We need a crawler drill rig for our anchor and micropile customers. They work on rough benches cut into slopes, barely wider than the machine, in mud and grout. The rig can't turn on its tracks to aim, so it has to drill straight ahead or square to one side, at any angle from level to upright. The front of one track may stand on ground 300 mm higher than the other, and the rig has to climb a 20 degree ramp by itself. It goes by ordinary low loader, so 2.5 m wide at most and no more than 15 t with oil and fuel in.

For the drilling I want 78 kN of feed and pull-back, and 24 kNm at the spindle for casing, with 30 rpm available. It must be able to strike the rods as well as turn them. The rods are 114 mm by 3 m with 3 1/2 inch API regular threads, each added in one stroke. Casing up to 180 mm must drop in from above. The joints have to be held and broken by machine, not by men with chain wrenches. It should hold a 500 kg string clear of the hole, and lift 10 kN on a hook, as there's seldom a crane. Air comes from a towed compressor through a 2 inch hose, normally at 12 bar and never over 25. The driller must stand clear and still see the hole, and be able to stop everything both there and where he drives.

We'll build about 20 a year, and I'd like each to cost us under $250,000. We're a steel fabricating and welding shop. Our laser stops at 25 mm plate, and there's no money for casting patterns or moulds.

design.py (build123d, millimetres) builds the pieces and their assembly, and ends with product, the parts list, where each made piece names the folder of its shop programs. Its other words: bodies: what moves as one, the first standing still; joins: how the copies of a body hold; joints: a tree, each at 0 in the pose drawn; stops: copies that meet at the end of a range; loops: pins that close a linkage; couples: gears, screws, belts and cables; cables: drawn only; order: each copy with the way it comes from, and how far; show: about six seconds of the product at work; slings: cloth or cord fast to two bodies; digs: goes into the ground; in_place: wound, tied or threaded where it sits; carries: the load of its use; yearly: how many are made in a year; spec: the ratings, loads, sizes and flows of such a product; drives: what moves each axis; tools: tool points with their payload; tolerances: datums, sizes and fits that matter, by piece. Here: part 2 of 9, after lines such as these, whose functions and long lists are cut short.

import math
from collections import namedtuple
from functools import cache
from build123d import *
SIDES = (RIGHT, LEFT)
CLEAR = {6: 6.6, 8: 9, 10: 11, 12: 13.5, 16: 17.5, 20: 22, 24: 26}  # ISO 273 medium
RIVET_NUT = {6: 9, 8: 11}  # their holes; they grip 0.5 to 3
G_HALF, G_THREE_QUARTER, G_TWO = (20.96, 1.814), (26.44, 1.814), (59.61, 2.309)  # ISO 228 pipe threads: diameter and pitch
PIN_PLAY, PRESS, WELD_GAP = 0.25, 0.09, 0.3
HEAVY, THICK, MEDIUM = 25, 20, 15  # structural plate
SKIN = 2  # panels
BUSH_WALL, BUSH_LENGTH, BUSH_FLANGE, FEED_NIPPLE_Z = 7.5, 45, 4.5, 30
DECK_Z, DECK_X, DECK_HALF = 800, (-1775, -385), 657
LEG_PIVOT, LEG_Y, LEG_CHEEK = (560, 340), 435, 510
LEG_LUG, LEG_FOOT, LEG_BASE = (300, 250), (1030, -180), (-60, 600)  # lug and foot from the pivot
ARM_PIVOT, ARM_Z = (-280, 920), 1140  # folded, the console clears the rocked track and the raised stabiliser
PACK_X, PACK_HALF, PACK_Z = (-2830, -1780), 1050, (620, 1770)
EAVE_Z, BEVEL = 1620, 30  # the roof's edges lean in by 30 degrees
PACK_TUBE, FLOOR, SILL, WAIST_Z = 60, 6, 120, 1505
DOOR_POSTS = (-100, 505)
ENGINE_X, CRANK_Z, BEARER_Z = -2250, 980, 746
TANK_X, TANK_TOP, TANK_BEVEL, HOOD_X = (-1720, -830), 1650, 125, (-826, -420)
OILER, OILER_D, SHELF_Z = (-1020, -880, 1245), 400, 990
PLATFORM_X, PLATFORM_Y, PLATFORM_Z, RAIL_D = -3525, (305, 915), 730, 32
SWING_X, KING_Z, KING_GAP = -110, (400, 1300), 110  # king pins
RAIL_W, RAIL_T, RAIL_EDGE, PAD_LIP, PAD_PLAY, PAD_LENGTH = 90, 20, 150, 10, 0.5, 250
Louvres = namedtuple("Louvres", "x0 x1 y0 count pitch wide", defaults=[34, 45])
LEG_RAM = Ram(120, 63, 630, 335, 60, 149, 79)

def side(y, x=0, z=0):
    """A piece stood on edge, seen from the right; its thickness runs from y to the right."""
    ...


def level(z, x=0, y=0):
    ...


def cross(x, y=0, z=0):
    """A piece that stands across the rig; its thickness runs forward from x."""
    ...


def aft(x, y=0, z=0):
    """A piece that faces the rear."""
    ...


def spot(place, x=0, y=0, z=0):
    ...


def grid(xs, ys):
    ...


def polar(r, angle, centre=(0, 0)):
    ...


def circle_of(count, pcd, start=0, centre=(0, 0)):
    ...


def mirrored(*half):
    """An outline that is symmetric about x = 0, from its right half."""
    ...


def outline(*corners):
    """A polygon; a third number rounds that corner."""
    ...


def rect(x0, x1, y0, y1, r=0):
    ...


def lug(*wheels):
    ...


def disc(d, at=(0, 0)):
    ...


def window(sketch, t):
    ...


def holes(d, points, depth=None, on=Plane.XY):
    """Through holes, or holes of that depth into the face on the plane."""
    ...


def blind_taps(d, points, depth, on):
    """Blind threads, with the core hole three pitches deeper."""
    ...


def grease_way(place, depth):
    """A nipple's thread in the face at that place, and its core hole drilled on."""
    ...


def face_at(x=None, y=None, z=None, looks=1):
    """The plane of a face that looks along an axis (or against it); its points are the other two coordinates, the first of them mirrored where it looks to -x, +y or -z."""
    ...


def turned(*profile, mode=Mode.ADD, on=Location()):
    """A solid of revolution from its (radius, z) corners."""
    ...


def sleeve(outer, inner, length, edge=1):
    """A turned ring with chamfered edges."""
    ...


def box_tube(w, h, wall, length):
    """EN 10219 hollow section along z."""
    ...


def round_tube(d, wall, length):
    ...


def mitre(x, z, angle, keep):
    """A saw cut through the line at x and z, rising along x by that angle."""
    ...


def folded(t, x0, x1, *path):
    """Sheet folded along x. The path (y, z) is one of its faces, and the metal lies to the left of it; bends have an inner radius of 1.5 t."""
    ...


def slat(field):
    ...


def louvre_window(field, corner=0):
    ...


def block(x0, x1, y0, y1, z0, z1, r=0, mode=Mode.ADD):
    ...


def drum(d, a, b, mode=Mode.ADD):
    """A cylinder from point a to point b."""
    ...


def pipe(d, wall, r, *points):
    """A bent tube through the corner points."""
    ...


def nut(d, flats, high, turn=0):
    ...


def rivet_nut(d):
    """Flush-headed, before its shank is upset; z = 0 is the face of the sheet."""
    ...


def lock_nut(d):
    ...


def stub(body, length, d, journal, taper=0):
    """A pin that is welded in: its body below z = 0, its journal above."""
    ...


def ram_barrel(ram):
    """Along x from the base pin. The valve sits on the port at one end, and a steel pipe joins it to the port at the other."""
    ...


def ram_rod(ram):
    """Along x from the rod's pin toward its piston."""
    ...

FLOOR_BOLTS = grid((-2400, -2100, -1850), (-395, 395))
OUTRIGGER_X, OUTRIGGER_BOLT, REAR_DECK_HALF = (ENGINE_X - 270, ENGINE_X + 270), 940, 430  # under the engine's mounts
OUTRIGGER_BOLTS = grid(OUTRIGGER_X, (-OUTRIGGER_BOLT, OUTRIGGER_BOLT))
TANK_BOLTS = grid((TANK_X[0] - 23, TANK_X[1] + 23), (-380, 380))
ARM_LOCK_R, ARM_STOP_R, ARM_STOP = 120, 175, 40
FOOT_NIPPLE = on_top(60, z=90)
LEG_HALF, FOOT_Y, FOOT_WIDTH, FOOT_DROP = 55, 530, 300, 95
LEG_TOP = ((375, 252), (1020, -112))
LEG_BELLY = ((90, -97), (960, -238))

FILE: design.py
def make_leg_side():
    with BuildPart() as part:
        extrude(lug((0, 0, 85), (*LEG_FOOT, 72), (*LEG_LUG, 62)), MEDIUM)
        holes(110 + WELD_GAP, [(0, 0)])
        holes(100 + WELD_GAP, [LEG_FOOT])
        holes(60, [LEG_LUG])
    return part.part


def make_leg_back():
    with BuildPart() as part:
        extrude(rect(0, round(math.dist(*LEG_TOP)) - 30, MEDIUM - LEG_HALF, LEG_HALF - MEDIUM), 10)
    return part.part


def make_leg_belly():
    with BuildPart() as part:
        extrude(rect(0, round(math.dist(*LEG_BELLY)), MEDIUM - LEG_HALF, LEG_HALF - MEDIUM), 10)
    return part.part


def make_leg_boss():
    with BuildPart() as part:
        sleeve(110, 60 + 2 * BUSH_WALL, 140)
    return part.part


def make_foot_stub():
    return stub(100, FOOT_Y - LEG_Y + LEG_HALF, 80, FOOT_WIDTH)


def make_foot_sleeve():
    with BuildPart() as part:
        sleeve(120, 80, FOOT_WIDTH - 1)
        grease_way(FOOT_NIPPLE, 30)
    return part.part


def make_foot_rib():
    with BuildPart() as part:
        extrude(lug((-115, -FOOT_DROP), (115, -FOOT_DROP), (0, 0, 78)), MEDIUM)
        holes(120 + WELD_GAP, [(0, 0)])
    return part.part


def make_foot_pad():
    with BuildPart() as part:
        extrude(rect(-130, 130, -165, 165, 20), MEDIUM)
    return part.part


def make_leg_barrel():
    return ram_barrel(LEG_RAM)


def make_leg_rod():
    return ram_rod(LEG_RAM)


# ---------------------------------------------------------------- control arm
ARM = Pos(*ARM_PIVOT, ARM_Z + HEAVY + KING_GAP / 2)
CONSOLE_X, CONSOLE_HALF, CONSOLE_Z = (900, 1800), 178, (-100, 200)
ARM_TUBE, ARM_TUBE_X, ARM_EAR_T = (100, 80), 110, 10
DESK = ARM * Pos(sum(CONSOLE_X) / 2, 0, CONSOLE_Z[0] + 3)
DESK_BOLTS, CONSOLE_STOP = grid((-300, 300), (0,)), (400, 0)


def make_king_boss():
    with BuildPart() as part:
        sleeve(150, 80 + 2 * BUSH_WALL, KING_GAP - 10)
    return part.part


def make_arm_ear():
    """One laps over the arm's tube and one under it. With index holes for the folded and the working position, and two horns that meet the stop."""
    with BuildPart() as part:
        horn, half = ARM_STOP_R + ARM_STOP / 2, ARM_STOP / 2
        extrude(outline((half, half), (half, -horn), (80, -horn, 25), (160, -32, 60), (320, -32, 20), (320, 32, 20), (160, 32, 60), (80, 160, 80), (-80, 160, 80), (-horn, 80, 25), (-horn, half)), ARM_EAR_T)
        extrude(disc(2 * (ARM_STOP_R - half - 3)), ARM_EAR_T)
        holes(150 + WELD_GAP, [(0, 0)])
        holes(20.5, [polar(ARM_LOCK_R, a) for a in (-90, -135, -180)])
    return part.part


def make_arm_stop():
    with BuildPart() as part:
        block(-ARM_STOP / 2, ARM_STOP / 2, -ARM_STOP / 2, ARM_STOP / 2, 0, KING_GAP)
    return part.part


def make_arm_tube():
    with BuildPart() as part:
        box_tube(*ARM_TUBE, 6, CONSOLE_X[0] - 8 - ARM_TUBE_X)
    return part.part


def make_lock_pin():
    with BuildPart() as part:
        turned((0, -165), (7, -165), (10, -157), (10, 0), (18, 0), (18, 22), (15, 25), (0, 25))
    return part.part


def make_console_shell():
    """An open trough that guards the levers."""
    with BuildPart() as part:
        folded(3, *CONSOLE_X, (-CONSOLE_HALF, CONSOLE_Z[1]), (-CONSOLE_HALF, CONSOLE_Z[0]), (CONSOLE_HALF, CONSOLE_Z[0]), (CONSOLE_HALF, CONSOLE_Z[1]))
        holes(CLEAR[10], [(sum(CONSOLE_X) / 2 + x, y) for x, y in DESK_BOLTS])
    return part.part


def make_console_end():
    with BuildPart() as part:
        extrude(rect(-CONSOLE_HALF, CONSOLE_HALF, *CONSOLE_Z, 7.5), 8)
        holes(90, [(0, 125)])
    return part.part


def make_drilling_desk():
    with BuildPart() as part:
        block(-430, 430, -130, 130, 0, 170, r=15)
        for k in range(10):
            drum(12, (-385 + 78 * k, 60, 170), (-385 + 78 * k, 60, 255))
        with Locations(*((-385 + 78 * k, 60, 265) for k in range(10))):
            Sphere(17)
        with Locations(*((-300 + 170 * k, -60, 180) for k in range(4)), (*CONSOLE_STOP, 185)):
            Cylinder(28, 40)
        holes(10, DESK_BOLTS, 25, face_at(z=0, looks=-1))
    return part.part


# ---------------------------------------------------------------- power pack
PACK_MID, PACK_IN = sum(PACK_X) / 2, PACK_HALF - PACK_TUBE
FLOOR_Z = PACK_Z[0] + FLOOR
SILL_Z = FLOOR_Z + SILL
BEVEL_RUN = (PACK_Z[1] - EAVE_Z) * math.tan(math.radians(BEVEL))
BEVEL_LENGTH = (PACK_Z[1] - EAVE_Z) / math.cos(math.radians(BEVEL))
TOP_RAIL_X, KICK_Z = 122, 720  # from the pack's end; middle of the lowest rear rail
REVEAL = 38  # grey frame left bare round a panel
POST_SCREWS = (830, 1130, 1430)
SCREW_Y = PACK_HALF - REVEAL - 10
ROOF_SCREWS = grid((PACK_X[0] + 138, PACK_X[1] - 138), (-900, 0, 900))
HOOD_TOP, HOOD_FOOT = 110, WAIST_Z + 18  # lines of the hoods' screws
HOOD_JOINT = -129
REAR_HOOD_SCREWS, FRONT_HOOD_SCREWS = (-930, -190, -70, 930), (-930, -310, 310, 930)
MOUNTS = grid(OUTRIGGER_X, (-520, 180))
RADIATOR_BOLTS, COOLER_BOLTS = grid((ENGINE_X - 280, ENGINE_X + 280), (-805,)), grid((-2692, -2550), (-680, -290))
COOLER_X, COOLER_Y, COOLER_HIGH, STAY_T, FOOT_T = (-2672, -2610), -510, 800, 5, 6
STAY_Y, WAIST_FACE = (COOLER_Y - 70, COOLER_Y + 70), PACK_X[0] + PACK_TUBE
SUMP_DRAIN, SUMP_HOLE = (ENGINE_X, 0), 120  # reached from below, through deck and floor
BATTERIES, BATTERY_BOLTS = [(-2600, 560), (-2420, 760)], grid((0,), (-185, 185))
PUMP_BOLTS = grid((-57.25, 57.25), (-57.25, 57.25))  # SAE J744 C four-bolt pad: 127 pilot, 14.3 holes for M12
SILENCER, BEACON, HATCH = (-2480, -610), (-2060, -785), (-2440, 810)
EXHAUST = (SILENCER[0] + 400, SILENCER[1])
SILENCER_BOLTS, HATCH_SCREWS, BEACON_SCREWS = grid((-95, 95), (-50, 50)), grid((-100, 100), (0,)), grid((-52, 52), (0,))
FLOOR_NUTS = {12: COOLER_BOLTS, 8: [(x + dx, y + dy) for x, y in BATTERIES for dx, dy in BATTERY_BOLTS]}  # bolted through the floor
ROOF_T = 3
ROOF_Z = PACK_Z[1] - SKIN + ROOF_T
HEADER, HEADER_BOLTS = cross(PACK_X[0] + TOP_RAIL_X + PACK_TUBE / 2, HATCH[1], PACK_Z[1] - 25), grid((-70, 70), (0,))  # the coolant's header tank, with its cap under the hatch
ROOF_NUTS = {6: [(at[0] + x, at[1] + y) for at, screws in ((HATCH, HATCH_SCREWS), (BEACON, BEACON_SCREWS)) for x, y in screws], 8: [(SILENCER[0] + x, SILENCER[1] + y) for x, y in SILENCER_BOLTS]}
PLATFORM_BOLTS = grid((-860, -610, -360), (KICK_Z - 8,))
TANK_PORTS, PUMP_INLETS, FUEL_PORTS, GROMMET = [(480, 900), (595, 900)], (170, 335), [(-590, 860), (-500, 1420)], 30  # suction; fuel out and back
PUMP_LEAK, LEAK_GROMMET, LEAK_PORTS = (520, 1420), 45, [(-130, 1440), (-50, 1440), (350, 1440)]  # leak oil comes back without pressure, over the oil: from the pumps, and in front from the mast and each track
REAR, FRONT = aft(PACK_X[0]), cross(PACK_X[1])
REAR_BEVEL = aft(PACK_X[0], 0, EAVE_Z) * Rot(-BEVEL, 0, 0)
FRONT_BEVEL = cross(PACK_X[1], 0, EAVE_Z) * Rot(-BEVEL, 0, 0)
PANEL_Z = (KICK_Z + 18, WAIST_Z - 14)
SIDE_HALF = (PACK_X[1] - PACK_X[0]) / 2 - REVEAL
SIDE_SCREWS = grid((10 - SIDE_HALF, SIDE_HALF - 10), POST_SCREWS)
SIDE_EAVE, SIDE_TOP = EAVE_Z - 11, PACK_Z[1] - REVEAL
SIDE_CORNER = (SIDE_TOP - SIDE_EAVE) * math.tan(math.radians(BEVEL))
SIDE_LOUVRES = Louvres(-345, 355, 1235, 12)
NAME_PLATE, NAME_PLATE_T, NAME_SCREWS = (0, 980), 6, grid((-212, 212), (-47, 47))
GRILLE_X, DOOR_X, GAUGE_X = (-DOOR_POSTS[0] + 8, PACK_HALF - REVEAL), (-DOOR_POSTS[1] + 14, -DOOR_POSTS[0] - 14), (REVEAL - PACK_HALF, -DOOR_POSTS[1] - 8)
GRILLE_SCREWS, GAUGE_SCREWS = grid((GRILLE_X[0] + 10, SCREW_Y), POST_SCREWS), grid((-SCREW_Y, GAUGE_X[1] - 10), POST_SCREWS)
GRILLE_LOUVRES, GRILLE_CORNER = Louvres(190, 950, 800, 18), 130
DOOR_LOUVRES = Louvres(-425, -130, 810, 17)
LATCH, LATCH_THROW, HINGE_Z = (-55, 1105), 20, (860, 1370)
HINGE_AXIS = (PACK_X[0] - 10, DOOR_POSTS[1] - 9)
GAUGES, GAUGE_BOLTS = (-730, 1300), grid((-80, 80), (-135, 135))
TYPE_PLATE = (-920, 1340)
CONTROL_BOX, BOX_SCREWS = (-760, 950), grid((-100, 100), (0,))
BOARD_SCREWS, LID_SCREWS = grid((-44, 44), (-29, 29)), grid((-72, 72), (-52, 52))
FUSE_PEG = (27.5, -4.75)
BOX = REAR * Pos(*CONTROL_BOX) * Rot(0, 180, 0)
LEVERS, LEVER_SCREWS, STOP_BUTTON = (-760, 90), grid((-85, 85), (0,)), (-930, 90)
REAR_RIGHT_LOUVRES, REAR_LEFT_LOUVRES, FRONT_LOUVRES = (Louvres(*span, 24, 4, 30, 30) for span in ((205, 940), (-390, 30), (-420, 420)))
RETURN_WAY, RETURN_GROMMET = (500, 85), 70  # the cooled oil leaves through the front hood
CORE, CORE_AT, CORE_Y, DUCT_LAP = 760, (ENGINE_X - 35, 1280), (-950, -830), 20  # the radiator's core
SIDE_PANELS = {s: Pos(PACK_MID, s * PACK_HALF) * Rot(0, 0, 90 + 90 * s) * side(0) for s in SIDES}


def pack_ends(s):
    """The corners of the frame on side s, rear then front; x points into the pack."""
    y = s * (PACK_HALF - PACK_TUBE / 2)
    return [Pos(PACK_X[0], y, 0), Pos(PACK_X[1], y, 0) * Rot(0, 0, 180)]


def hood_blank(x0, x1, screws):
    """A hood without its windows; the slope lies on z = 0."""
    top = (BEVEL_LENGTH - SKIN / math.cos(math.radians(BEVEL)), 0)
    skirt, brim = EAVE_Z - HOOD_FOOT, HOOD_TOP - (PACK_Z[1] - SKIN - EAVE_Z) * math.tan(math.radians(BEVEL))
    with BuildPart() as part:
        folded(SKIN, x0, x1, polar(skirt + 10, 180 + BEVEL), (0, 0), top, polar(brim + 12, BEVEL - 90, top))
        holes(CLEAR[6], [(x, -skirt) for x in screws if x0 < x < x1], 2 * SKIN, Plane(Rot(BEVEL, 0, 0) * Pos(0, 0, SKIN)))
        holes(CLEAR[6], [(x, brim) for x in screws if x0 < x < x1], 2 * SKIN, Plane(Pos(0, *top) * Rot(BEVEL - 90, 0, 0) * Pos(0, 0, SKIN)))
    return part.part


def make_pack_floor():
    """Its rear edge is turned up under the doors."""
    with BuildPart() as part:
        knee = PACK_X[0] + SILL - 5
        folded(FLOOR, -PACK_HALF, PACK_HALF, polar(75, 135, (knee, 0)), (knee, 0), (PACK_X[1], 0))
        on_floor = lambda points: [(-y, x) for x, y in points]
        holes(CLEAR[16], on_floor(FLOOR_BOLTS))
        holes(CLEAR[12], on_floor(OUTRIGGER_BOLTS))
        for d, points in FLOOR_NUTS.items():
            holes(CLEAR[d], on_floor(points))
        holes(SUMP_HOLE, on_floor([SUMP_DRAIN]))
    return part.part


def make_pack_sill():
    with BuildPart() as part:
        box_tube(SILL, PACK_TUBE, 4, PACK_X[1] - PACK_X[0])
        mitre(-SILL / 2, 0, 45, Keep.TOP)
    return part.part


def make_pack_post():
    """Drilled on three faces, so that it suits any corner."""
    with BuildPart() as part:
        box_tube(PACK_TUBE, PACK_TUBE, 3, EAVE_Z - SILL_Z)
        mitre(-PACK_TUBE / 2, EAVE_Z - SILL_Z, -BEVEL / 2, Keep.BOTTOM)
        inset = REVEAL + 10 - PACK_TUBE / 2
        holes(RIVET_NUT[6], [(inset, z - SILL_Z) for z in POST_SCREWS], on=Plane.XZ)
        holes(RIVET_NUT[6], grid((-inset, inset), [z - SILL_Z for z in POST_SCREWS]), 3.5, face_at(x=-PACK_TUBE / 2, looks=-1))
    return part.part


def make_pack_knee():
    with BuildPart() as part:
        box_tube(PACK_TUBE, PACK_TUBE, 3, BEVEL_LENGTH)
        mitre(-PACK_TUBE / 2, 0, BEVEL / 2, Keep.TOP)
        mitre(-PACK_TUBE / 2, BEVEL_LENGTH, (BEVEL - 90) / 2, Keep.BOTTOM)
    return part.part


def make_pack_ridge():
    with BuildPart() as part:
        length = PACK_X[1] - PACK_X[0] - 2 * BEVEL_RUN
        box_tube(PACK_TUBE, PACK_TUBE, 3, length)
        mitre(-PACK_TUBE / 2, 0, (90 - BEVEL) / 2, Keep.TOP)
        mitre(-PACK_TUBE / 2, length, (BEVEL - 90) / 2, Keep.BOTTOM)
    return part.part


def make_rear_waist_rail():
    with BuildPart() as part:
        box_tube(PACK_TUBE, PACK_TUBE, 3, 2 * PACK_IN)
        holes(RIVET_NUT[6], [(WAIST_Z - HOOD_FOOT, PACK_IN - y) for y in REAR_HOOD_SCREWS], 3.5, face_at(x=-PACK_TUBE / 2, looks=-1))
        holes(RIVET_NUT[8], [(0, PACK_IN - y) for y in STAY_Y], 3.5, face_at(x=PACK_TUBE / 2))
    return part.part


def make_front_waist_rail():
    with BuildPart() as part:
        box_tube(PACK_TUBE, PACK_TUBE, 3, 2 * PACK_IN)
        holes(RIVET_NUT[6], [(HOOD_FOOT - WAIST_Z, PACK_IN - y) for y in FRONT_HOOD_SCREWS], 3.5, face_at(x=PACK_TUBE / 2))
    return part.part


def make_rear_roof_rail():
    with BuildPart() as part:
        box_tube(PACK_TUBE, PACK_TUBE, 3, 2 * PACK_IN)
        holes(RIVET_NUT[6], [(TOP_RAIL_X - HOOD_TOP, PACK_IN - y) for y in REAR_HOOD_SCREWS] + [(PACK_X[0] + TOP_RAIL_X - x, PACK_IN - y) for x, y in ROOF_SCREWS[:3]], 3.5, face_at(y=PACK_TUBE / 2))
        holes(RIVET_NUT[8], [(p.Z - PACK_Z[1] + SKIN + PACK_TUBE / 2, PACK_IN - p.Y) for p in (spot(HEADER, *at) for at in HEADER_BOLTS)], 3.5, face_at(x=PACK_TUBE / 2))
    return part.part


def make_front_roof_rail():
    with BuildPart() as part:
        box_tube(PACK_TUBE, PACK_TUBE, 3, 2 * PACK_IN)
        holes(RIVET_NUT[6], [(HOOD_TOP - TOP_RAIL_X, PACK_IN - y) for y in FRONT_HOOD_SCREWS] + [(PACK_X[1] - TOP_RAIL_X - x, PACK_IN - y) for x, y in ROOF_SCREWS[3:]], 3.5, face_at(y=PACK_TUBE / 2))
    return part.part


def make_kick_rail():
    """Solid, as the platform hangs on it."""
    with BuildPart() as part:
        block(-PACK_TUBE / 2, PACK_TUBE / 2, -PACK_TUBE / 2, PACK_TUBE / 2, 0, 2 * PACK_IN)
        blind_taps(12, [(KICK_Z - z, PACK_IN + x) for x, z in PLATFORM_BOLTS], 24, face_at(x=-PACK_TUBE / 2, looks=-1))
    return part.part


def make_door_post():
    with BuildPart() as part:
        box_tube(PACK_TUBE, PACK_TUBE, 3, WAIST_Z - KICK_Z - PACK_TUBE)
        holes(RIVET_NUT[6], [(18, z - KICK_Z - PACK_TUBE / 2) for z in POST_SCREWS], 3.5, face_at(x=-PACK_TUBE / 2, looks=-1))
    return part.part


def make_hinge_post():
    with BuildPart() as part:
        box_tube(PACK_TUBE, PACK_TUBE, 3, WAIST_Z - KICK_Z - PACK_TUBE)
        holes(RIVET_NUT[6], [(-18, z - KICK_Z - PACK_TUBE / 2) for z in POST_SCREWS], 3.5, face_at(x=-PACK_TUBE / 2, looks=-1))
    return part.part


def make_engine_mount_seat():
    with BuildPart() as part:
        box_tube(100, BEARER_Z - FLOOR_Z, 12, 120)
        holes(12, [(0, 60)], 12.5, face_at(y=(BEARER_Z - FLOOR_Z) / 2))
    return part.part


def make_side_panel():
    with BuildPart() as part:
        extrude(outline(*mirrored((SIDE_HALF, SILL_Z + 4), (SIDE_HALF, SIDE_EAVE), (SIDE_HALF - SIDE_CORNER, SIDE_TOP))), SKIN)
        holes(CLEAR[6], SIDE_SCREWS + [(NAME_PLATE[0] + x, NAME_PLATE[1] + y) for x, y in NAME_SCREWS])
        louvre_window(SIDE_LOUVRES)
    return part.part


def make_side_slat():
    return slat(SIDE_LOUVRES)


def make_radiator_duct():
    # Half of the duct that leads the hot air from the core to the louvres, and steadies the radiator
    with BuildPart() as part:
        half = CORE / 2 + 1 + SKIN
        folded(SKIN, 0, PACK_HALF + CORE_Y[0] + DUCT_LAP, (half, SKIN - half), (half, half), (-half, half))
    return part.part


def make_name_plate():
    with BuildPart() as part:
        extrude(rect(-230, 230, -65, 65, 5), NAME_PLATE_T)
        holes(CLEAR[6], NAME_SCREWS)
    return part.part


def make_nut_m6():
    return nut(6, 10, 5.2)


def make_cooler_grille():
    with BuildPart() as part:
        extrude(rect(*GRILLE_X, *PANEL_Z), SKIN)
        holes(CLEAR[6], GRILLE_SCREWS)
        louvre_window(GRILLE_LOUVRES, GRILLE_CORNER)
    return part.part


def make_grille_slat():
    return slat(GRILLE_LOUVRES)


def make_door():
    with BuildPart() as part:
        extrude(rect(*DOOR_X, *PANEL_Z), SKIN)
        holes(40, [LATCH])
        holes(CLEAR[6], [(LATCH[0], LATCH[1] + z) for z in (-50, 50)])
        louvre_window(DOOR_LOUVRES)
    return part.part


def make_door_slat():
    return slat(DOOR_LOUVRES)


def make_hinge_pin():
    with BuildPart() as part:
        turned((0, -40), (7, -36), (7, 0), (4, 0), (4, 25), (0, 25))
        block(2, 10, 0, 7, -34, -1)
    return part.part


def make_hinge_socket():
    with BuildPart() as part:
        turned((4.1, 0), (7, 0), (7, 36), (0, 40), (0, 26), (4.1, 26))
        block(4.5, 10 - SKIN, -20, -2, 2, 34)
    return part.part


def make_door_latch():
    with BuildPart() as part:
        block(-45, 45, -65, 65, 0, 12, r=8)
        block(-28, 28, -35, 35, 12, 17, r=8)
        drum(36, (0, 0, 0), (0, 0, -PACK_TUBE - 28))
        block(-20, 20, -8.2, 8.2, -PACK_TUBE - 15.2, -PACK_TUBE - 2.8, mode=Mode.SUBTRACT)
        holes(6, grid((0,), (-50, 50)), 10, face_at(z=0, looks=-1))
    return part.part


def make_latch_bolt():
    """Shoots behind the door post."""
    with BuildPart() as part:
        tip, near = -DOOR_POSTS[0] - PACK_TUBE / 2 - LATCH[0] + LATCH_THROW - 5, -PACK_TUBE - 3
        extrude(side(8) * outline((-25, near), (tip, near), (tip - 16, near - 12), (-25, near - 12)), 16)
    return part.part


def make_rivet_nut_m6():
    return rivet_nut(6)


def make_rivet_nut_m8():
    return rivet_nut(8)


def make_lock_nut_m8():
    return lock_nut(8)


def make_lock_nut_m12():
    return lock_nut(12)


def make_gauge_panel():
    with BuildPart() as part:
        extrude(rect(*GAUGE_X, *PANEL_Z), SKIN)
        holes(CLEAR[6], GAUGE_SCREWS + [(GAUGES[0] + x, GAUGES[1] + y) for x, y in GAUGE_BOLTS] + [(CONTROL_BOX[0] + x, CONTROL_BOX[1] + y) for x, y in BOX_SCREWS])
        window(Pos(*GAUGES) * rect(-71, 71, -121, 121, 6), SKIN)
    return part.part


def make_type_plate():
    with BuildPart() as part:
        extrude(rect(-70, 70, -50, 50, 5), 1)
    return part.part


def make_instruments():
    with BuildPart() as part:
        block(-95, 95, -150, 150, 0, 10, r=6)
        block(-70, 70, -120, 120, -60, 0, r=6)
        with Locations(*((x, y, 12) for x, y in grid((-42, 42), (95, 25))), (40, -80, 12)):
            Cylinder(28, 10)
        drum(30, (-40, -80, 10), (-40, -80, 28))
        holes(6, GAUGE_BOLTS)
    return part.part


def make_front_panel():
    with BuildPart() as part:
        extrude(rect(REVEAL - PACK_HALF, PACK_HALF - REVEAL, FLOOR_Z + 4, PANEL_Z[1]), SKIN)
        holes(CLEAR[6], grid((-SCREW_Y, SCREW_Y), POST_SCREWS))
        window(rect(380, 680, 650, 1080, 40), SKIN)  # hose way
        holes(GROMMET, FUEL_PORTS)
        holes(LEAK_GROMMET, [PUMP_LEAK])
    return part.part

def grommet(hole, bore, t=SKIN):
    with BuildPart() as part:
        r = hole / 2
        turned((bore / 2, -4), (r - 1, -4), (r + 1.5, 0), (r, 0), (r, t), (r + 4, t), (r + 4, t + 3), (bore / 2, t + 3))
    return part.part


def make_grommet():
    return grommet(GROMMET, 14)


def make_leak_grommet():
    return grommet(LEAK_GROMMET, 28)


def make_hose_grommet():
    return grommet(RETURN_GROMMET, 52)


def make_rear_right_hood():
    with BuildPart() as part:
        add(hood_blank(1 - HOOD_JOINT, PACK_IN, [-y for y in REAR_HOOD_SCREWS]))
        louvre_window(REAR_RIGHT_LOUVRES)
    return part.part


def make_right_hood_slat():
    return slat(REAR_RIGHT_LOUVRES)


def make_rear_left_hood():
    with BuildPart() as part:
        add(hood_blank(-PACK_IN, -1 - HOOD_JOINT, [-y for y in REAR_HOOD_SCREWS]))
        holes(CLEAR[6], [(LEVERS[0] + x, LEVERS[1] + y) for x, y in LEVER_SCREWS])
        holes(40, [LEVERS])
        holes(22.5, [STOP_BUTTON])
        louvre_window(REAR_LEFT_LOUVRES)
    return part.part


def make_left_hood_slat():
    return slat(REAR_LEFT_LOUVRES)


def make_front_hood():
    with BuildPart() as part:
        add(hood_blank(-PACK_IN, PACK_IN, FRONT_HOOD_SCREWS))
        holes(RETURN_GROMMET, [RETURN_WAY])
        louvre_window(FRONT_LOUVRES._replace(x1=-40))
        louvre_window(FRONT_LOUVRES._replace(x0=40))
    return part.part


def make_front_hood_slat():
    return slat(FRONT_LOUVRES)


def make_roof():
    with BuildPart() as part:
        extrude(rect(PACK_X[0] + 124, PACK_X[1] - 124, 1 - PACK_IN, PACK_IN - 1), ROOF_T)
        holes(CLEAR[6], ROOF_SCREWS)
        for d, points in ROOF_NUTS.items():
            holes(RIVET_NUT[d], points)
        window(Pos(*HATCH) * rect(-80, 80, -90, 90, 20), ROOF_T)
        holes(100, [EXHAUST])
        holes(18, [BEACON])
    return part.part


def make_roof_hatch():
    with BuildPart() as part:
        extrude(rect(-125, 125, -110, 110, 10), 8)
        holes(CLEAR[6], HATCH_SCREWS)
    return part.part


def make_silencer():
    with BuildPart() as part:
        z = 198
        turned((0, -300), (60, -300), (90, -260), *((r, x + dx) for x in (-110, 80) for r, dx in ((90, 0), (95, 0), (95, 30), (90, 30))), (90, 290), (55, 330), (55, 440), (0, 440), on=Pos(0, 0, z) * Rot(0, 90, 0))
        pipe(110, 3, 75, (-290, 0, z), (-485, 0, z), (-485, 0, 40))
        drum(115, (-440, -45, -20), (-436, -41, -20))
        drum(16, (-438, -43, 20), (-445, -38, 75))
        drum(80, (EXHAUST[0] - SILENCER[0], 0, z), (EXHAUST[0] - SILENCER[0], 0, -60))
        for x in (-95, 95):
            block(x - 20, x + 20, -25, 25, 5, z - 70)
            block(x - 20, x + 20, -65, 65, 0, 6)
        holes(CLEAR[8], SILENCER_BOLTS, 6, face_at(z=6))
    return part.part


def make_beacon():
    with BuildPart() as part:
        turned((0, 0), (62, 0), (62, 6), (44, 6), (46, 45), (50, 45), (48, 140), (38, 150), (0, 150))
        holes(CLEAR[6], BEACON_SCREWS, 6, face_at(z=6))
    return part.part


def make_travel_levers():
    with BuildPart() as part:
        block(-105, 105, -45, 45, 0, 25, r=10)
        for x in (-45, 45):
            turned((0, 25), (32, 25), (10, 65), (6, 65), (6, 100), (16, 106), (16, 128), (0, 134), on=Pos(x, 0, 0))
        holes(6, LEVER_SCREWS, 14, face_at(z=0, looks=-1))
    return part.part


def make_stop_button():
    with BuildPart() as part:
        turned((0, -45), (10, -45), (10, -30), (11, -30), (11, 0), (30, 0), (30, 3), (14, 3), (14, 25), (20, 25), (20, 36), (0, 40))
    return part.part


def make_button_nut():
    with BuildPart() as part:
        round_tube(30, 4, 8)
    return part.part


def make_control_box():
    with BuildPart() as part:
        block(-80, 80, -60, 60, 0, 57, r=8)
        block(-112, 112, -15, 15, 0, 10, r=8)
        block(-66, 66, -56, 56, 3, 57, r=14, mode=Mode.SUBTRACT)
        with Locations(*((x, y, 7.5) for x, y in BOARD_SCREWS)):
            Cylinder(3.5, 9)
        holes(3, BOARD_SCREWS, 8, face_at(z=12))
        holes(4, LID_SCREWS, 12, face_at(z=57))
        holes(6, BOX_SCREWS)
        holes(16, grid((-30, 30), (20,)), 6, face_at(y=-60, looks=-1))
    return part.part


def make_control_box_lid():
    with BuildPart() as part:
        block(-80, 80, -60, 60, 0, 3, r=8)
        holes(4.5, LID_SCREWS)
    return part.part


def make_stop_relay_board():
    # Holds the fuel and pilot valves open while the stop loop is closed
    with BuildPart() as part:
        extrude(rect(-50, 50, -35, 35), 1.6)
        holes(3.2, BOARD_SCREWS)
        holes(2.7, [FUSE_PEG])
    return part.part


def make_engine_mount():
    with BuildPart() as part:
        turned((0, -16), (6, -16), (6, 0), (44, 0), (44, 5), (36, 25), (44, 45), (44, 50), (6, 50), (6, 30), (0, 30))
    return part.part


def make_engine():
    # About its crankshaft
    with BuildPart() as part:
        foot_z = BEARER_Z + 50 - CRANK_Z
        extrude(side(170) * outline(*mirrored((110, -300, 25), (130, -130), (195, -90, 20), (195, 60, 20), (135, 140), (135, 400), (105, 410), (95, 490, 25))), 800)
        turned((0, 170), (228, 170), (228, 290), (150, 330), (0, 330), on=Rot(-90, 0, 0))
        for x, y in MOUNTS:
            block(math.copysign(100, x - ENGINE_X), math.copysign(315, x - ENGINE_X), y - 45, y + 45, foot_z, foot_z + 20, r=10)
        drum(170, (0, -690, 0), (0, -630, 0))
        drum(110, (0, -790, 220), (0, -630, 220))
        for k in range(7):
            extrude(Pos(0, -755, 220) * Rot(90, 0, 0) * Rot(0, 0, 360 * k / 7) * outline((40, -25), (265, -70, 20), (265, 70, 20), (40, 25)), 12)
        for x in (-165, 165):
            drum(80, (x, -560, 330), (x, 100, 330))  # manifolds
        drum(170, (170, -390, 440), (170, -210, 440))  # turbocharger
        drum(130, (-190, -620, 170), (-190, -590, 170))
        drum(110, (-215, -120, -20), (-215, 110, -20))  # starter
        drum(95, (215, -250, -70), (215, -250, 110))  # oil filter
        drum(45, (-120, -40, 100), (-240, -40, 220))  # oil filler with dipstick, toward the door
        drum(30, (0, SUMP_DRAIN[1], -312), (0, SUMP_DRAIN[1], -290))  # drain plug
        drum(90, (0, 150, 450), (0, 400, 450))
        turned((0, 390), (110, 390), (125, 410), (125, 780), (100, 810), (0, 810), on=Pos(0, 0, 480) * Rot(-90, 0, 0))  # air cleaner
        holes(CLEAR[12], [(x - ENGINE_X, y) for x, y in MOUNTS], 20, face_at(z=foot_z + 20))
        holes(127, [(0, 0)], 15, face_at(y=330))
        holes(12, PUMP_BOLTS, 30, face_at(y=330))
    return part.part


def make_pumps():
    with BuildPart() as part:
        block(-78, 78, -78, 78, 0, 22, r=15)
        turned((0, -12), (63.4, -12), (63.4, 22), (62, 88), *((r, z + dz) for z in (95, 295) for r, dz in ((105, 0), (105, 170), (80, 195))), (55, 495), (55, 590), (0, 590))
        for z, inlet in zip((110, 320), PUMP_INLETS):
            block(-45, 45, 90, 150, z, z + 110, r=8)
            drum(70, (-95, 0, inlet), (-135, 0, inlet))
        holes(14.3, PUMP_BOLTS, 22, face_at(z=22))
    return part.part


def make_radiator():
    with BuildPart() as part:
        x, z = CORE_AT[0] - ENGINE_X, CORE_AT[1] - BEARER_Z
        block(x - CORE / 2, x + CORE / 2, *CORE_Y, z - CORE / 2, z + CORE / 2, r=10)
        for leg_x, _ in RADIATOR_BOLTS:
            block(leg_x - ENGINE_X - 30, leg_x - ENGINE_X + 30, -865, CORE_Y[1], 0, z - CORE / 2)
        block(110, 190, -900, CORE_Y[1], 35, z - CORE / 2)  # outlet
        extrude(side(-735, z=CRANK_Z + 220 - BEARER_Z) * Face(rect(-320, 320, -320, 320, 60).wire(), [Wire.make_circle(290)]), 95)
        block(-340, 340, -830, -785, 0, 8)
        drum(30, (0, -890, z + CORE / 2), (0, -890, z + CORE / 2 + 35))  # vents to the header tank
        holes(CLEAR[12], [(x - ENGINE_X, y) for x, y in RADIATOR_BOLTS], 8, face_at(z=8))
    return part.part


def make_header_tank():
    # The coolant is topped up here, through the roof's hatch
    neck = HATCH[0] - spot(HEADER).X
    with BuildPart() as part:
        block(-90, 90, -115, 15, 0, 6, r=8)
        block(-80, 80, -115, -20, 6, neck + 50, r=15)
        drum(60, (0, -20, neck), (0, 15, neck))
        holes(CLEAR[8], HEADER_BOLTS)
    return part.part


def make_oil_cooler():
    # On two cross feet, and stayed at the top
    with BuildPart() as part:
        block(*COOLER_X, COOLER_Y - 290, COOLER_Y + 290, 0, COOLER_HIGH, r=8)
        drum(480, (COOLER_X[1], COOLER_Y, 500), (-2575, COOLER_Y, 500))
        drum(110, (-2575, COOLER_Y, 500), (-2520, COOLER_Y, 500))
        for (x0, y), (x1, _) in zip(COOLER_BOLTS[:2], COOLER_BOLTS[2:]):
            block(x0 - 16, x1 + 18, y - 30, y + 30, 0, FOOT_T, r=6)
        holes(CLEAR[12], COOLER_BOLTS, FOOT_T, face_at(z=FOOT_T))
        holes(8, grid((sum(COOLER_X) / 2,), STAY_Y), 18, face_at(z=COOLER_HIGH))
    return part.part


def make_cooler_stay():
    # Ties the oil cooler's top to the waist rail
    with BuildPart() as part:
        top = FLOOR_Z + COOLER_HIGH
        folded(STAY_T, -STAY_Y[1] - 25, -STAY_Y[0] + 25, (WAIST_FACE, WAIST_Z + 22), (WAIST_FACE, top), (COOLER_X[1] - 8, top))
        holes(CLEAR[8], [(-y, sum(COOLER_X) / 2) for y in STAY_Y], STAY_T, face_at(z=top + STAY_T))
        holes(CLEAR[8], [(y, WAIST_Z) for y in STAY_Y], STAY_T, face_at(y=WAIST_FACE + STAY_T))
    return part.part


def make_battery():
    with BuildPart() as part:
        block(-86, 86, -165, 165, 0, 215, r=6)
        block(-30, 30, -200, 200, 0, FOOT_T, r=6)
        with Locations((35, -125, 222), (35, 125, 222)):
            Cylinder(9, 18)
        holes(CLEAR[8], BATTERY_BOLTS)
    return part.part


def make_battery_switch():
    # On the negative pole, behind the door
    with BuildPart() as part:
        block(-45, 18, -18, 18, 0, 16, r=6)
        drum(30, (-28, 0, 16), (-28, 0, 40))
        holes(18, [(0, 0)])
    return part.part


def make_battery_fuse():
    with BuildPart() as part:
        block(-45, 18, -18, 18, 0, 16, r=6)
        block(-40, -18, -10, 10, 16, 34, r=3)
        holes(18, [(0, 0)])
    return part.part


# ---------------------------------------------------------------- platform
RAIL_Y, RAIL_X = (PLATFORM_Y[0] + 30, PLATFORM_Y[1] - 30), (PLATFORM_X + 25, -2995)
RAIL_BEND = 70
HOOP = [(RAIL_X[0], 0, PLATFORM_Z), (RAIL_X[0], 0, 1965), (RAIL_X[1], 0, 1835), (RAIL_X[1], 0, PLATFORM_Z)]
BACK_RAIL = [(0, RAIL_Y[1], PLATFORM_Z), (0, RAIL_Y[1], 1825), (0, RAIL_Y[0] + RAIL_D / 2, 1825)]


def make_platform_grating():
    with BuildPart() as part:
        folded(6, PLATFORM_X, PACK_X[0] - 12, (PLATFORM_Y[1], PLATFORM_Z - 50), (PLATFORM_Y[1], PLATFORM_Z), (PLATFORM_Y[0], PLATFORM_Z), (PLATFORM_Y[0], PLATFORM_Z - 50))
        with BuildSketch(Plane.XY.offset(PLATFORM_Z)):
            with Locations(((PLATFORM_X + PACK_X[0]) / 2, sum(PLATFORM_Y) / 2)), GridLocations(295, 42, 2, 12):
                SlotOverall(275, 26)
        extrude(amount=-6, mode=Mode.SUBTRACT)
    return part.part


def make_platform_flange():
    with BuildPart() as part:
        extrude(rect(-PLATFORM_Y[1], -PLATFORM_Y[0], PLATFORM_Z - 50, PLATFORM_Z + 4), 12)
        holes(CLEAR[12], PLATFORM_BOLTS)
    return part.part


def make_platform_nosing():
    with BuildPart() as part:
        extrude(rect(-PLATFORM_Y[1], -PLATFORM_Y[0], PLATFORM_Z - 50, PLATFORM_Z, 6), 4)
    return part.part


def make_rail_hoop():
    with BuildPart() as part:
        pipe(RAIL_D, 3, RAIL_BEND, *HOOP)
    return part.part


def make_back_rail():
    with BuildPart() as part:
        pipe(RAIL_D, 3, RAIL_BEND, *BACK_RAIL)
    return part.part


def make_side_rung():
    with BuildPart() as part:
        round_tube(RAIL_D, 3, RAIL_X[1] - RAIL_X[0] - RAIL_D)
    return part.part


def make_back_rung():
    with BuildPart() as part:
        round_tube(RAIL_D, 3, RAIL_Y[1] - RAIL_Y[0] - RAIL_D)
    return part.part


# ---------------------------------------------------------------- tanks, valve house and oiler
TANK_WALL, TANK_FLOOR = 4, DECK_Z + 8
TANK_SECTION = mirrored((DECK_HALF, TANK_FLOOR), (DECK_HALF, TANK_TOP - TANK_BEVEL), (DECK_HALF - TANK_BEVEL, TANK_TOP))
HOOD_SECTION = mirrored((DECK_HALF + 3, DECK_Z - THICK), (DECK_HALF + 3, TANK_TOP - TANK_BEVEL - 20), (DECK_HALF - TANK_BEVEL, TANK_TOP - 17))
FILLERS, FILTER, FILTER_BOLTS = [(-1000, -380), (-1000, 60)], (-1100, 330), circle_of(4, 176, 45)  # fuel, then oil
DIVIDER_Y, FILTER_INLET = -190, (-110, 0, 35)
CLEAN_OUTS, CLEAN_OUT, CLEAN_OUT_RIM, GASKET, LID = [(-1370, -362), (-1370, 60)], (160, 110), 40, 2, 8  # half sizes of the openings
LID_BOLTS = [*grid((-180, -60, 60, 180), (-130, 130)), *grid((-180, 180), (0,))]
DRAIN, DRAIN_D, SIGHT_GLASS, GLASS_D = (-1600, TANK_FLOOR + 22), 32, (-1300, 1350), 50
PORT_COLLAR, PORT_RELIEF, SHORT_THREAD, LONG_THREAD = 6, 4, 13, 20
COCK_X, PORT_END = TANK_X[0] - PORT_COLLAR - PORT_RELIEF, PORT_COLLAR + PORT_RELIEF + SHORT_THREAD
REST_X, REST_Y, REST_TOP, REST_POST = -1660, 150, 2170, 80
REST_HORN, REST_FLOOR, REST_PAD, REST_PLAY = 45, 12, 10, 5
REST_Z = REST_TOP - REST_HORN - REST_FLOOR
SHELF_BOLTS = grid((OILER[0] - 110, OILER[0] + 110), (OILER[1] - 130, OILER[1] + 130))
OILER_SHELL, OILER_DISH, OILER_KNUCKLE, OILER_WALL, OILER_NECK, OILER_BOSS = 260, 130, 124, 6, 60, 100
OILER_AT = Pos(*OILER) * Rot(0, 90, 0)
VESSEL_PLATE, PLATE_BELOW = (90, 18, 2), 27  # its length, arc and thickness; degrees under the oiler's middle
AIR_PIPE, AIR_SOCKET, HOSE_BARB = 60.3, (61.2, 20), 51.5  # 2 inch pipe; ASME B16.11 socket and its depth; for a hose of 50.8 bore
NOZZLE_LENGTH, RELIEF_AT, NECK_AT, EYE_AT, NEEDLE_AT, NEEDLE_D, DIP_TUBE, BLEED_AT = 110, -100, -30, 35, 100, 30, 16, -60  # along the oiler's axis
OILER_END = OILER_SHELL / 2 + OILER_DISH + NOZZLE_LENGTH + 12  # where the sockets begin
FLUSH_VALVE, FLUSH_BOLTS = (-325, -740, 1315), grid((0,), (-40, 40))
VALVE_DOOR_SCREWS = grid((HOOD_X[0] + 45, HOOD_X[1] - 45), (1000, 1420))
HANDLE, HANDLE_SCREWS = (-550, 1380), grid((-50, 50), (0,))
CATCH = (sum(HOOD_X) / 2, 1478)


def clean_out(rim):
    x, y = (half + rim for half in CLEAN_OUT)
    return rect(-x, x, -y, y, 25)


def make_tank_floor():
    with BuildPart() as part:
        extrude(outline(*((x, y) for y, x in mirrored((590, TANK_X[0] - 45), (590, TANK_X[0] - 8), (DECK_HALF, TANK_X[0] - 8), (DECK_HALF, TANK_X[1]), (590, TANK_X[1]), (590, TANK_X[1] + 45)))), TANK_FLOOR - DECK_Z)
        holes(CLEAR[12], TANK_BOLTS)
    return part.part


def make_tank_shell():
    with BuildPart() as part:
        folded(TANK_WALL, TANK_X[0] + TANK_WALL, TANK_X[1] - TANK_WALL, *TANK_SECTION)
        holes(80 + WELD_GAP, FILLERS, 10, face_at(z=TANK_TOP))
        holes(140 + WELD_GAP, [FILTER], 10, face_at(z=TANK_TOP))
        for at in CLEAN_OUTS:
            window(level(TANK_TOP - TANK_WALL, *at) * clean_out(0), TANK_WALL)
        holes(DRAIN_D + WELD_GAP, [DRAIN], on=Plane.XZ)
        holes(GLASS_D + WELD_GAP, [(-SIGHT_GLASS[0], SIGHT_GLASS[1])], 10, face_at(y=DECK_HALF))
    return part.part


def make_tank_back():
    """With the ports for oil and fuel."""
    with BuildPart() as part:
        extrude(outline(*TANK_SECTION), TANK_WALL)
        holes(70 + WELD_GAP, TANK_PORTS)
        holes(30 + WELD_GAP, FUEL_PORTS)
        holes(36 + WELD_GAP, [PUMP_LEAK])
    return part.part


def pipe_port(body, thread, bore, length):
    """A weld-in nipple; z = 0 is the tank's face. Its mouth has the 60 degree cone that a hose's end seals on."""
    r, root, b, end = thread[0] / 2, round(thread[0] / 2 - 0.9 * thread[1], 1), bore / 2, PORT_COLLAR + PORT_RELIEF + length
    with BuildPart() as part:
        turned((b + 0.5, -10), (body / 2 - 1, -10), (body / 2, -9), (body / 2, PORT_COLLAR), (root, PORT_COLLAR), (root, PORT_COLLAR + PORT_RELIEF), (r, PORT_COLLAR + PORT_RELIEF), (r, end - 1.6), (r - 1.6, end), (b + 1.5, end), (b, end - 2.6), (b, -9.5))
    return part.part


def make_fuel_port():
    return pipe_port(30, G_HALF, 12, SHORT_THREAD)


def make_leak_port():
    return pipe_port(36, G_THREE_QUARTER, 17, SHORT_THREAD)


def make_suction_cock():
    """Shuts the oil in the tank while a pump or its hose is off."""
    with BuildPart() as part:
        r = G_TWO[0] / 2
        turned((r, 0), (37, 0), (37, 18), (44, 28), (44, 68), (35, 80), *hose_barb(80), (21, LONG_THREAD), (r, LONG_THREAD))
        drum(22, (0, 40, 55), (0, 66, 55))
        block(-11, 11, 66, 72, 44, 150)
    return part.part


def make_fuel_cock():
    with BuildPart() as part:
        r = G_HALF[0] / 2
        turned((r, 0), (14, 0), (14, 32), (5, 34), (5, 54), (4, 54), (4, SHORT_THREAD), (r, SHORT_THREAD))
        drum(8, (10, 0, 22), (24, 0, 22))
        block(24, 28, -20, 20, 17, 27)
    return part.part


def make_tank_front():
    """Closes the oil side; its seam with the divider is welded from outside."""
    with BuildPart() as part:
        extrude(outline(*TANK_SECTION[:3], (DIVIDER_Y, TANK_TOP), (DIVIDER_Y, TANK_FLOOR)), TANK_WALL)
        holes(36 + WELD_GAP, LEAK_PORTS)
    return part.part


def make_fuel_tank_front():
    with BuildPart() as part:
        extrude(outline((DIVIDER_Y - TANK_WALL, TANK_FLOOR), (DIVIDER_Y - TANK_WALL, TANK_TOP), *TANK_SECTION[3:]), TANK_WALL)
    return part.part


def make_tank_divider():
    # Parts 330 l of fuel on the right from 615 l of oil, and runs out between the two front plates
    with BuildPart() as part:
        back, front, top = TANK_X[0] + TANK_WALL, TANK_X[1] - TANK_WALL, TANK_TOP - TANK_WALL
        extrude(outline((back, TANK_FLOOR), (TANK_X[1], TANK_FLOOR), (TANK_X[1], TANK_TOP), (front, TANK_TOP), (front, top), (back, top)), TANK_WALL)
    return part.part


def make_clean_out_frame():
    with BuildPart() as part:
        extrude(clean_out(CLEAN_OUT_RIM), THICK)
        window(clean_out(0), THICK)
        holes(10, LID_BOLTS)
    return part.part


def make_clean_out_gasket():
    with BuildPart() as part:
        extrude(clean_out(CLEAN_OUT_RIM), GASKET)
        window(clean_out(0), GASKET)
        holes(CLEAR[10], LID_BOLTS)
    return part.part


def make_clean_out_lid():
    with BuildPart() as part:
        extrude(clean_out(CLEAN_OUT_RIM), LID)
        holes(CLEAR[10], LID_BOLTS)
    return part.part


def make_drain_plug():
    with BuildPart() as part:
        turned((10, -8), (DRAIN_D / 2, -8), (DRAIN_D / 2, 0), (20, 0), (20, 14), (13, 14), (13, 24), (0, 24), (0, 4), (10, 4))
    return part.part


def make_sight_glass():
    with BuildPart() as part:
        turned((18, -8), (GLASS_D / 2, -8), (GLASS_D / 2, 0), (32, 0), (32, 14), (18, 14), (18, 10), (0, 10), (0, 4), (18, 4))
    return part.part


def make_tank_port():
    return pipe_port(70, G_TWO, 48, LONG_THREAD)


def make_filler():
    with BuildPart() as part:
        turned((36, -20), (40, -20), (40, 0), (48, 0), (48, 4), (40, 4), (40, 25), (48, 25), (48, 55), (0, 60), (0, 25), (36, 25))
    return part.part


def make_filter_ring():
    with BuildPart() as part:
        extrude(disc(210), MEDIUM)
        holes(140 + WELD_GAP, [(0, 0)])
        holes(10, FILTER_BOLTS)
    return part.part


def make_return_filter():
    with BuildPart() as part:
        turned((0, -380), (69, -380), (69, 0), (102, 0), (102, 8), (72, 8), (72, 55), (0, 65))
        drum(56, (0, 0, FILTER_INLET[2]), FILTER_INLET)
        holes(CLEAR[10], FILTER_BOLTS)
    return part.part


def make_rest_foot():
    with BuildPart() as part:
        extrude(rect(-55, 55, -210, 210, 10), 8)
    return part.part


def make_rest_post():
    with BuildPart() as part:
        box_tube(REST_POST, REST_POST, 5, REST_Z - TANK_TOP - 8)
    return part.part


def make_rest_seat():
    """Caps a post. For transport a lower rail of the level mast lies on its pad, and its horn keeps the mast from swinging."""
    with BuildPart() as part:
        near, far, horn, top = REST_Y - REST_POST / 2, REST_Y + REST_POST / 2, RAIL_EDGE + REST_PLAY, REST_FLOOR + REST_HORN
        extrude(level(-REST_POST / 2) * outline((near, 0), (far, 0), (far, top), (horn + 12, top), (horn, top - 15), (horn, REST_FLOOR), (near, REST_FLOOR)), REST_POST)
    return part.part


def make_rest_pad():
    with BuildPart() as part:
        extrude(rect(-REST_POST / 2, REST_POST / 2, REST_Y - REST_POST / 2, RAIL_EDGE + REST_PLAY - 1, 3), REST_PAD)
    return part.part


def make_oiler_shelf():
    with BuildPart() as part:
        extrude(outline((OILER[0] - 185, -DECK_HALF), (OILER[0] - 145, -1050, 15), (OILER[0] + 175, -1050, 15), (OILER[0] + 175, -DECK_HALF)), 12)
        holes(CLEAR[12], SHELF_BOLTS)
    return part.part


def make_shelf_gusset():
    with BuildPart() as part:
        extrude(outline((-DECK_HALF, SHELF_Z - 12), (-DECK_HALF, SHELF_Z - 150), (-DECK_HALF - 20, SHELF_Z - 150), (-980, SHELF_Z - 27), (-980, SHELF_Z - 12)), 8)
    return part.part


def make_oiler_shell():
    with BuildPart() as part:
        round_tube(OILER_D, OILER_WALL, OILER_SHELL)
        holes(OILER_NECK + WELD_GAP, [(0, OILER_SHELL / 2 + NECK_AT)], 12, face_at(x=-OILER_D / 2, looks=-1))
        holes(NEEDLE_D + WELD_GAP, [(0, OILER_SHELL / 2 + x) for x in (RELIEF_AT, NEEDLE_AT)], 12, face_at(x=-OILER_D / 2, looks=-1))
    return part.part


def make_oiler_dish():
    """A torispherical end."""
    with BuildPart() as part:
        for inset, mode in ((0, Mode.ADD), (OILER_WALL, Mode.SUBTRACT)):
            turned((0, 0), (OILER_D / 2 - inset, 0), (OILER_D / 2 - inset, OILER_DISH - inset, OILER_KNUCKLE - inset), (0, OILER_DISH - inset), mode=mode)
        holes(OILER_BOSS + WELD_GAP, [(0, 0)])
    return part.part


def make_oiler_nozzle():
    """The air tube is welded through it."""
    with BuildPart() as part:
        bore = (AIR_PIPE + WELD_GAP) / 2
        turned((bore, -10), (50, -10), (50, 75), (42, 83), (42, NOZZLE_LENGTH), (bore, NOZZLE_LENGTH))
    return part.part


def make_vessel_plate():
    """Takes the stamp of the pressure test."""
    length, arc, t = VESSEL_PLATE
    with BuildPart() as part:
        revolve(Plane.XZ * rect(OILER_D / 2, OILER_D / 2 + t, -length / 2, length / 2), Axis.Z, arc)
    return part.part


def make_oiler_tube():
    # Carries the air through the oil; a bleed hole puts the oil under line pressure, which lifts it up the dip tube into the stream
    with BuildPart() as part:
        half = OILER_END + AIR_SOCKET[1]
        extrude(level(-half) * Face(Wire.make_circle(AIR_PIPE / 2), [Wire.make_circle(AIR_PIPE / 2 - 3.6)]), 2 * half)
        holes(DIP_TUBE, [(0, NEEDLE_AT)], on=Plane.YZ)
        holes(4, [(0, BLEED_AT)], 10, face_at(x=-AIR_PIPE / 2, looks=-1))
    return part.part


def make_oil_needle():
    """z = 0 is the top of the shell; its jet stands in the air tube."""
    with BuildPart() as part:
        r, end = DIP_TUBE / 2 - 0.05, 20 - OILER_D
        turned((5, end), (r, end), (r, -12), (NEEDLE_D / 2, -12), (NEEDLE_D / 2, 28), (5, 28), (5, 45), (20, 45), (20, 55), (0, 55), (0, -150), (5, -150))
        drum(3, (0, 0, -OILER_D / 2), (r + 1, 0, -OILER_D / 2), Mode.SUBTRACT)
    return part.part
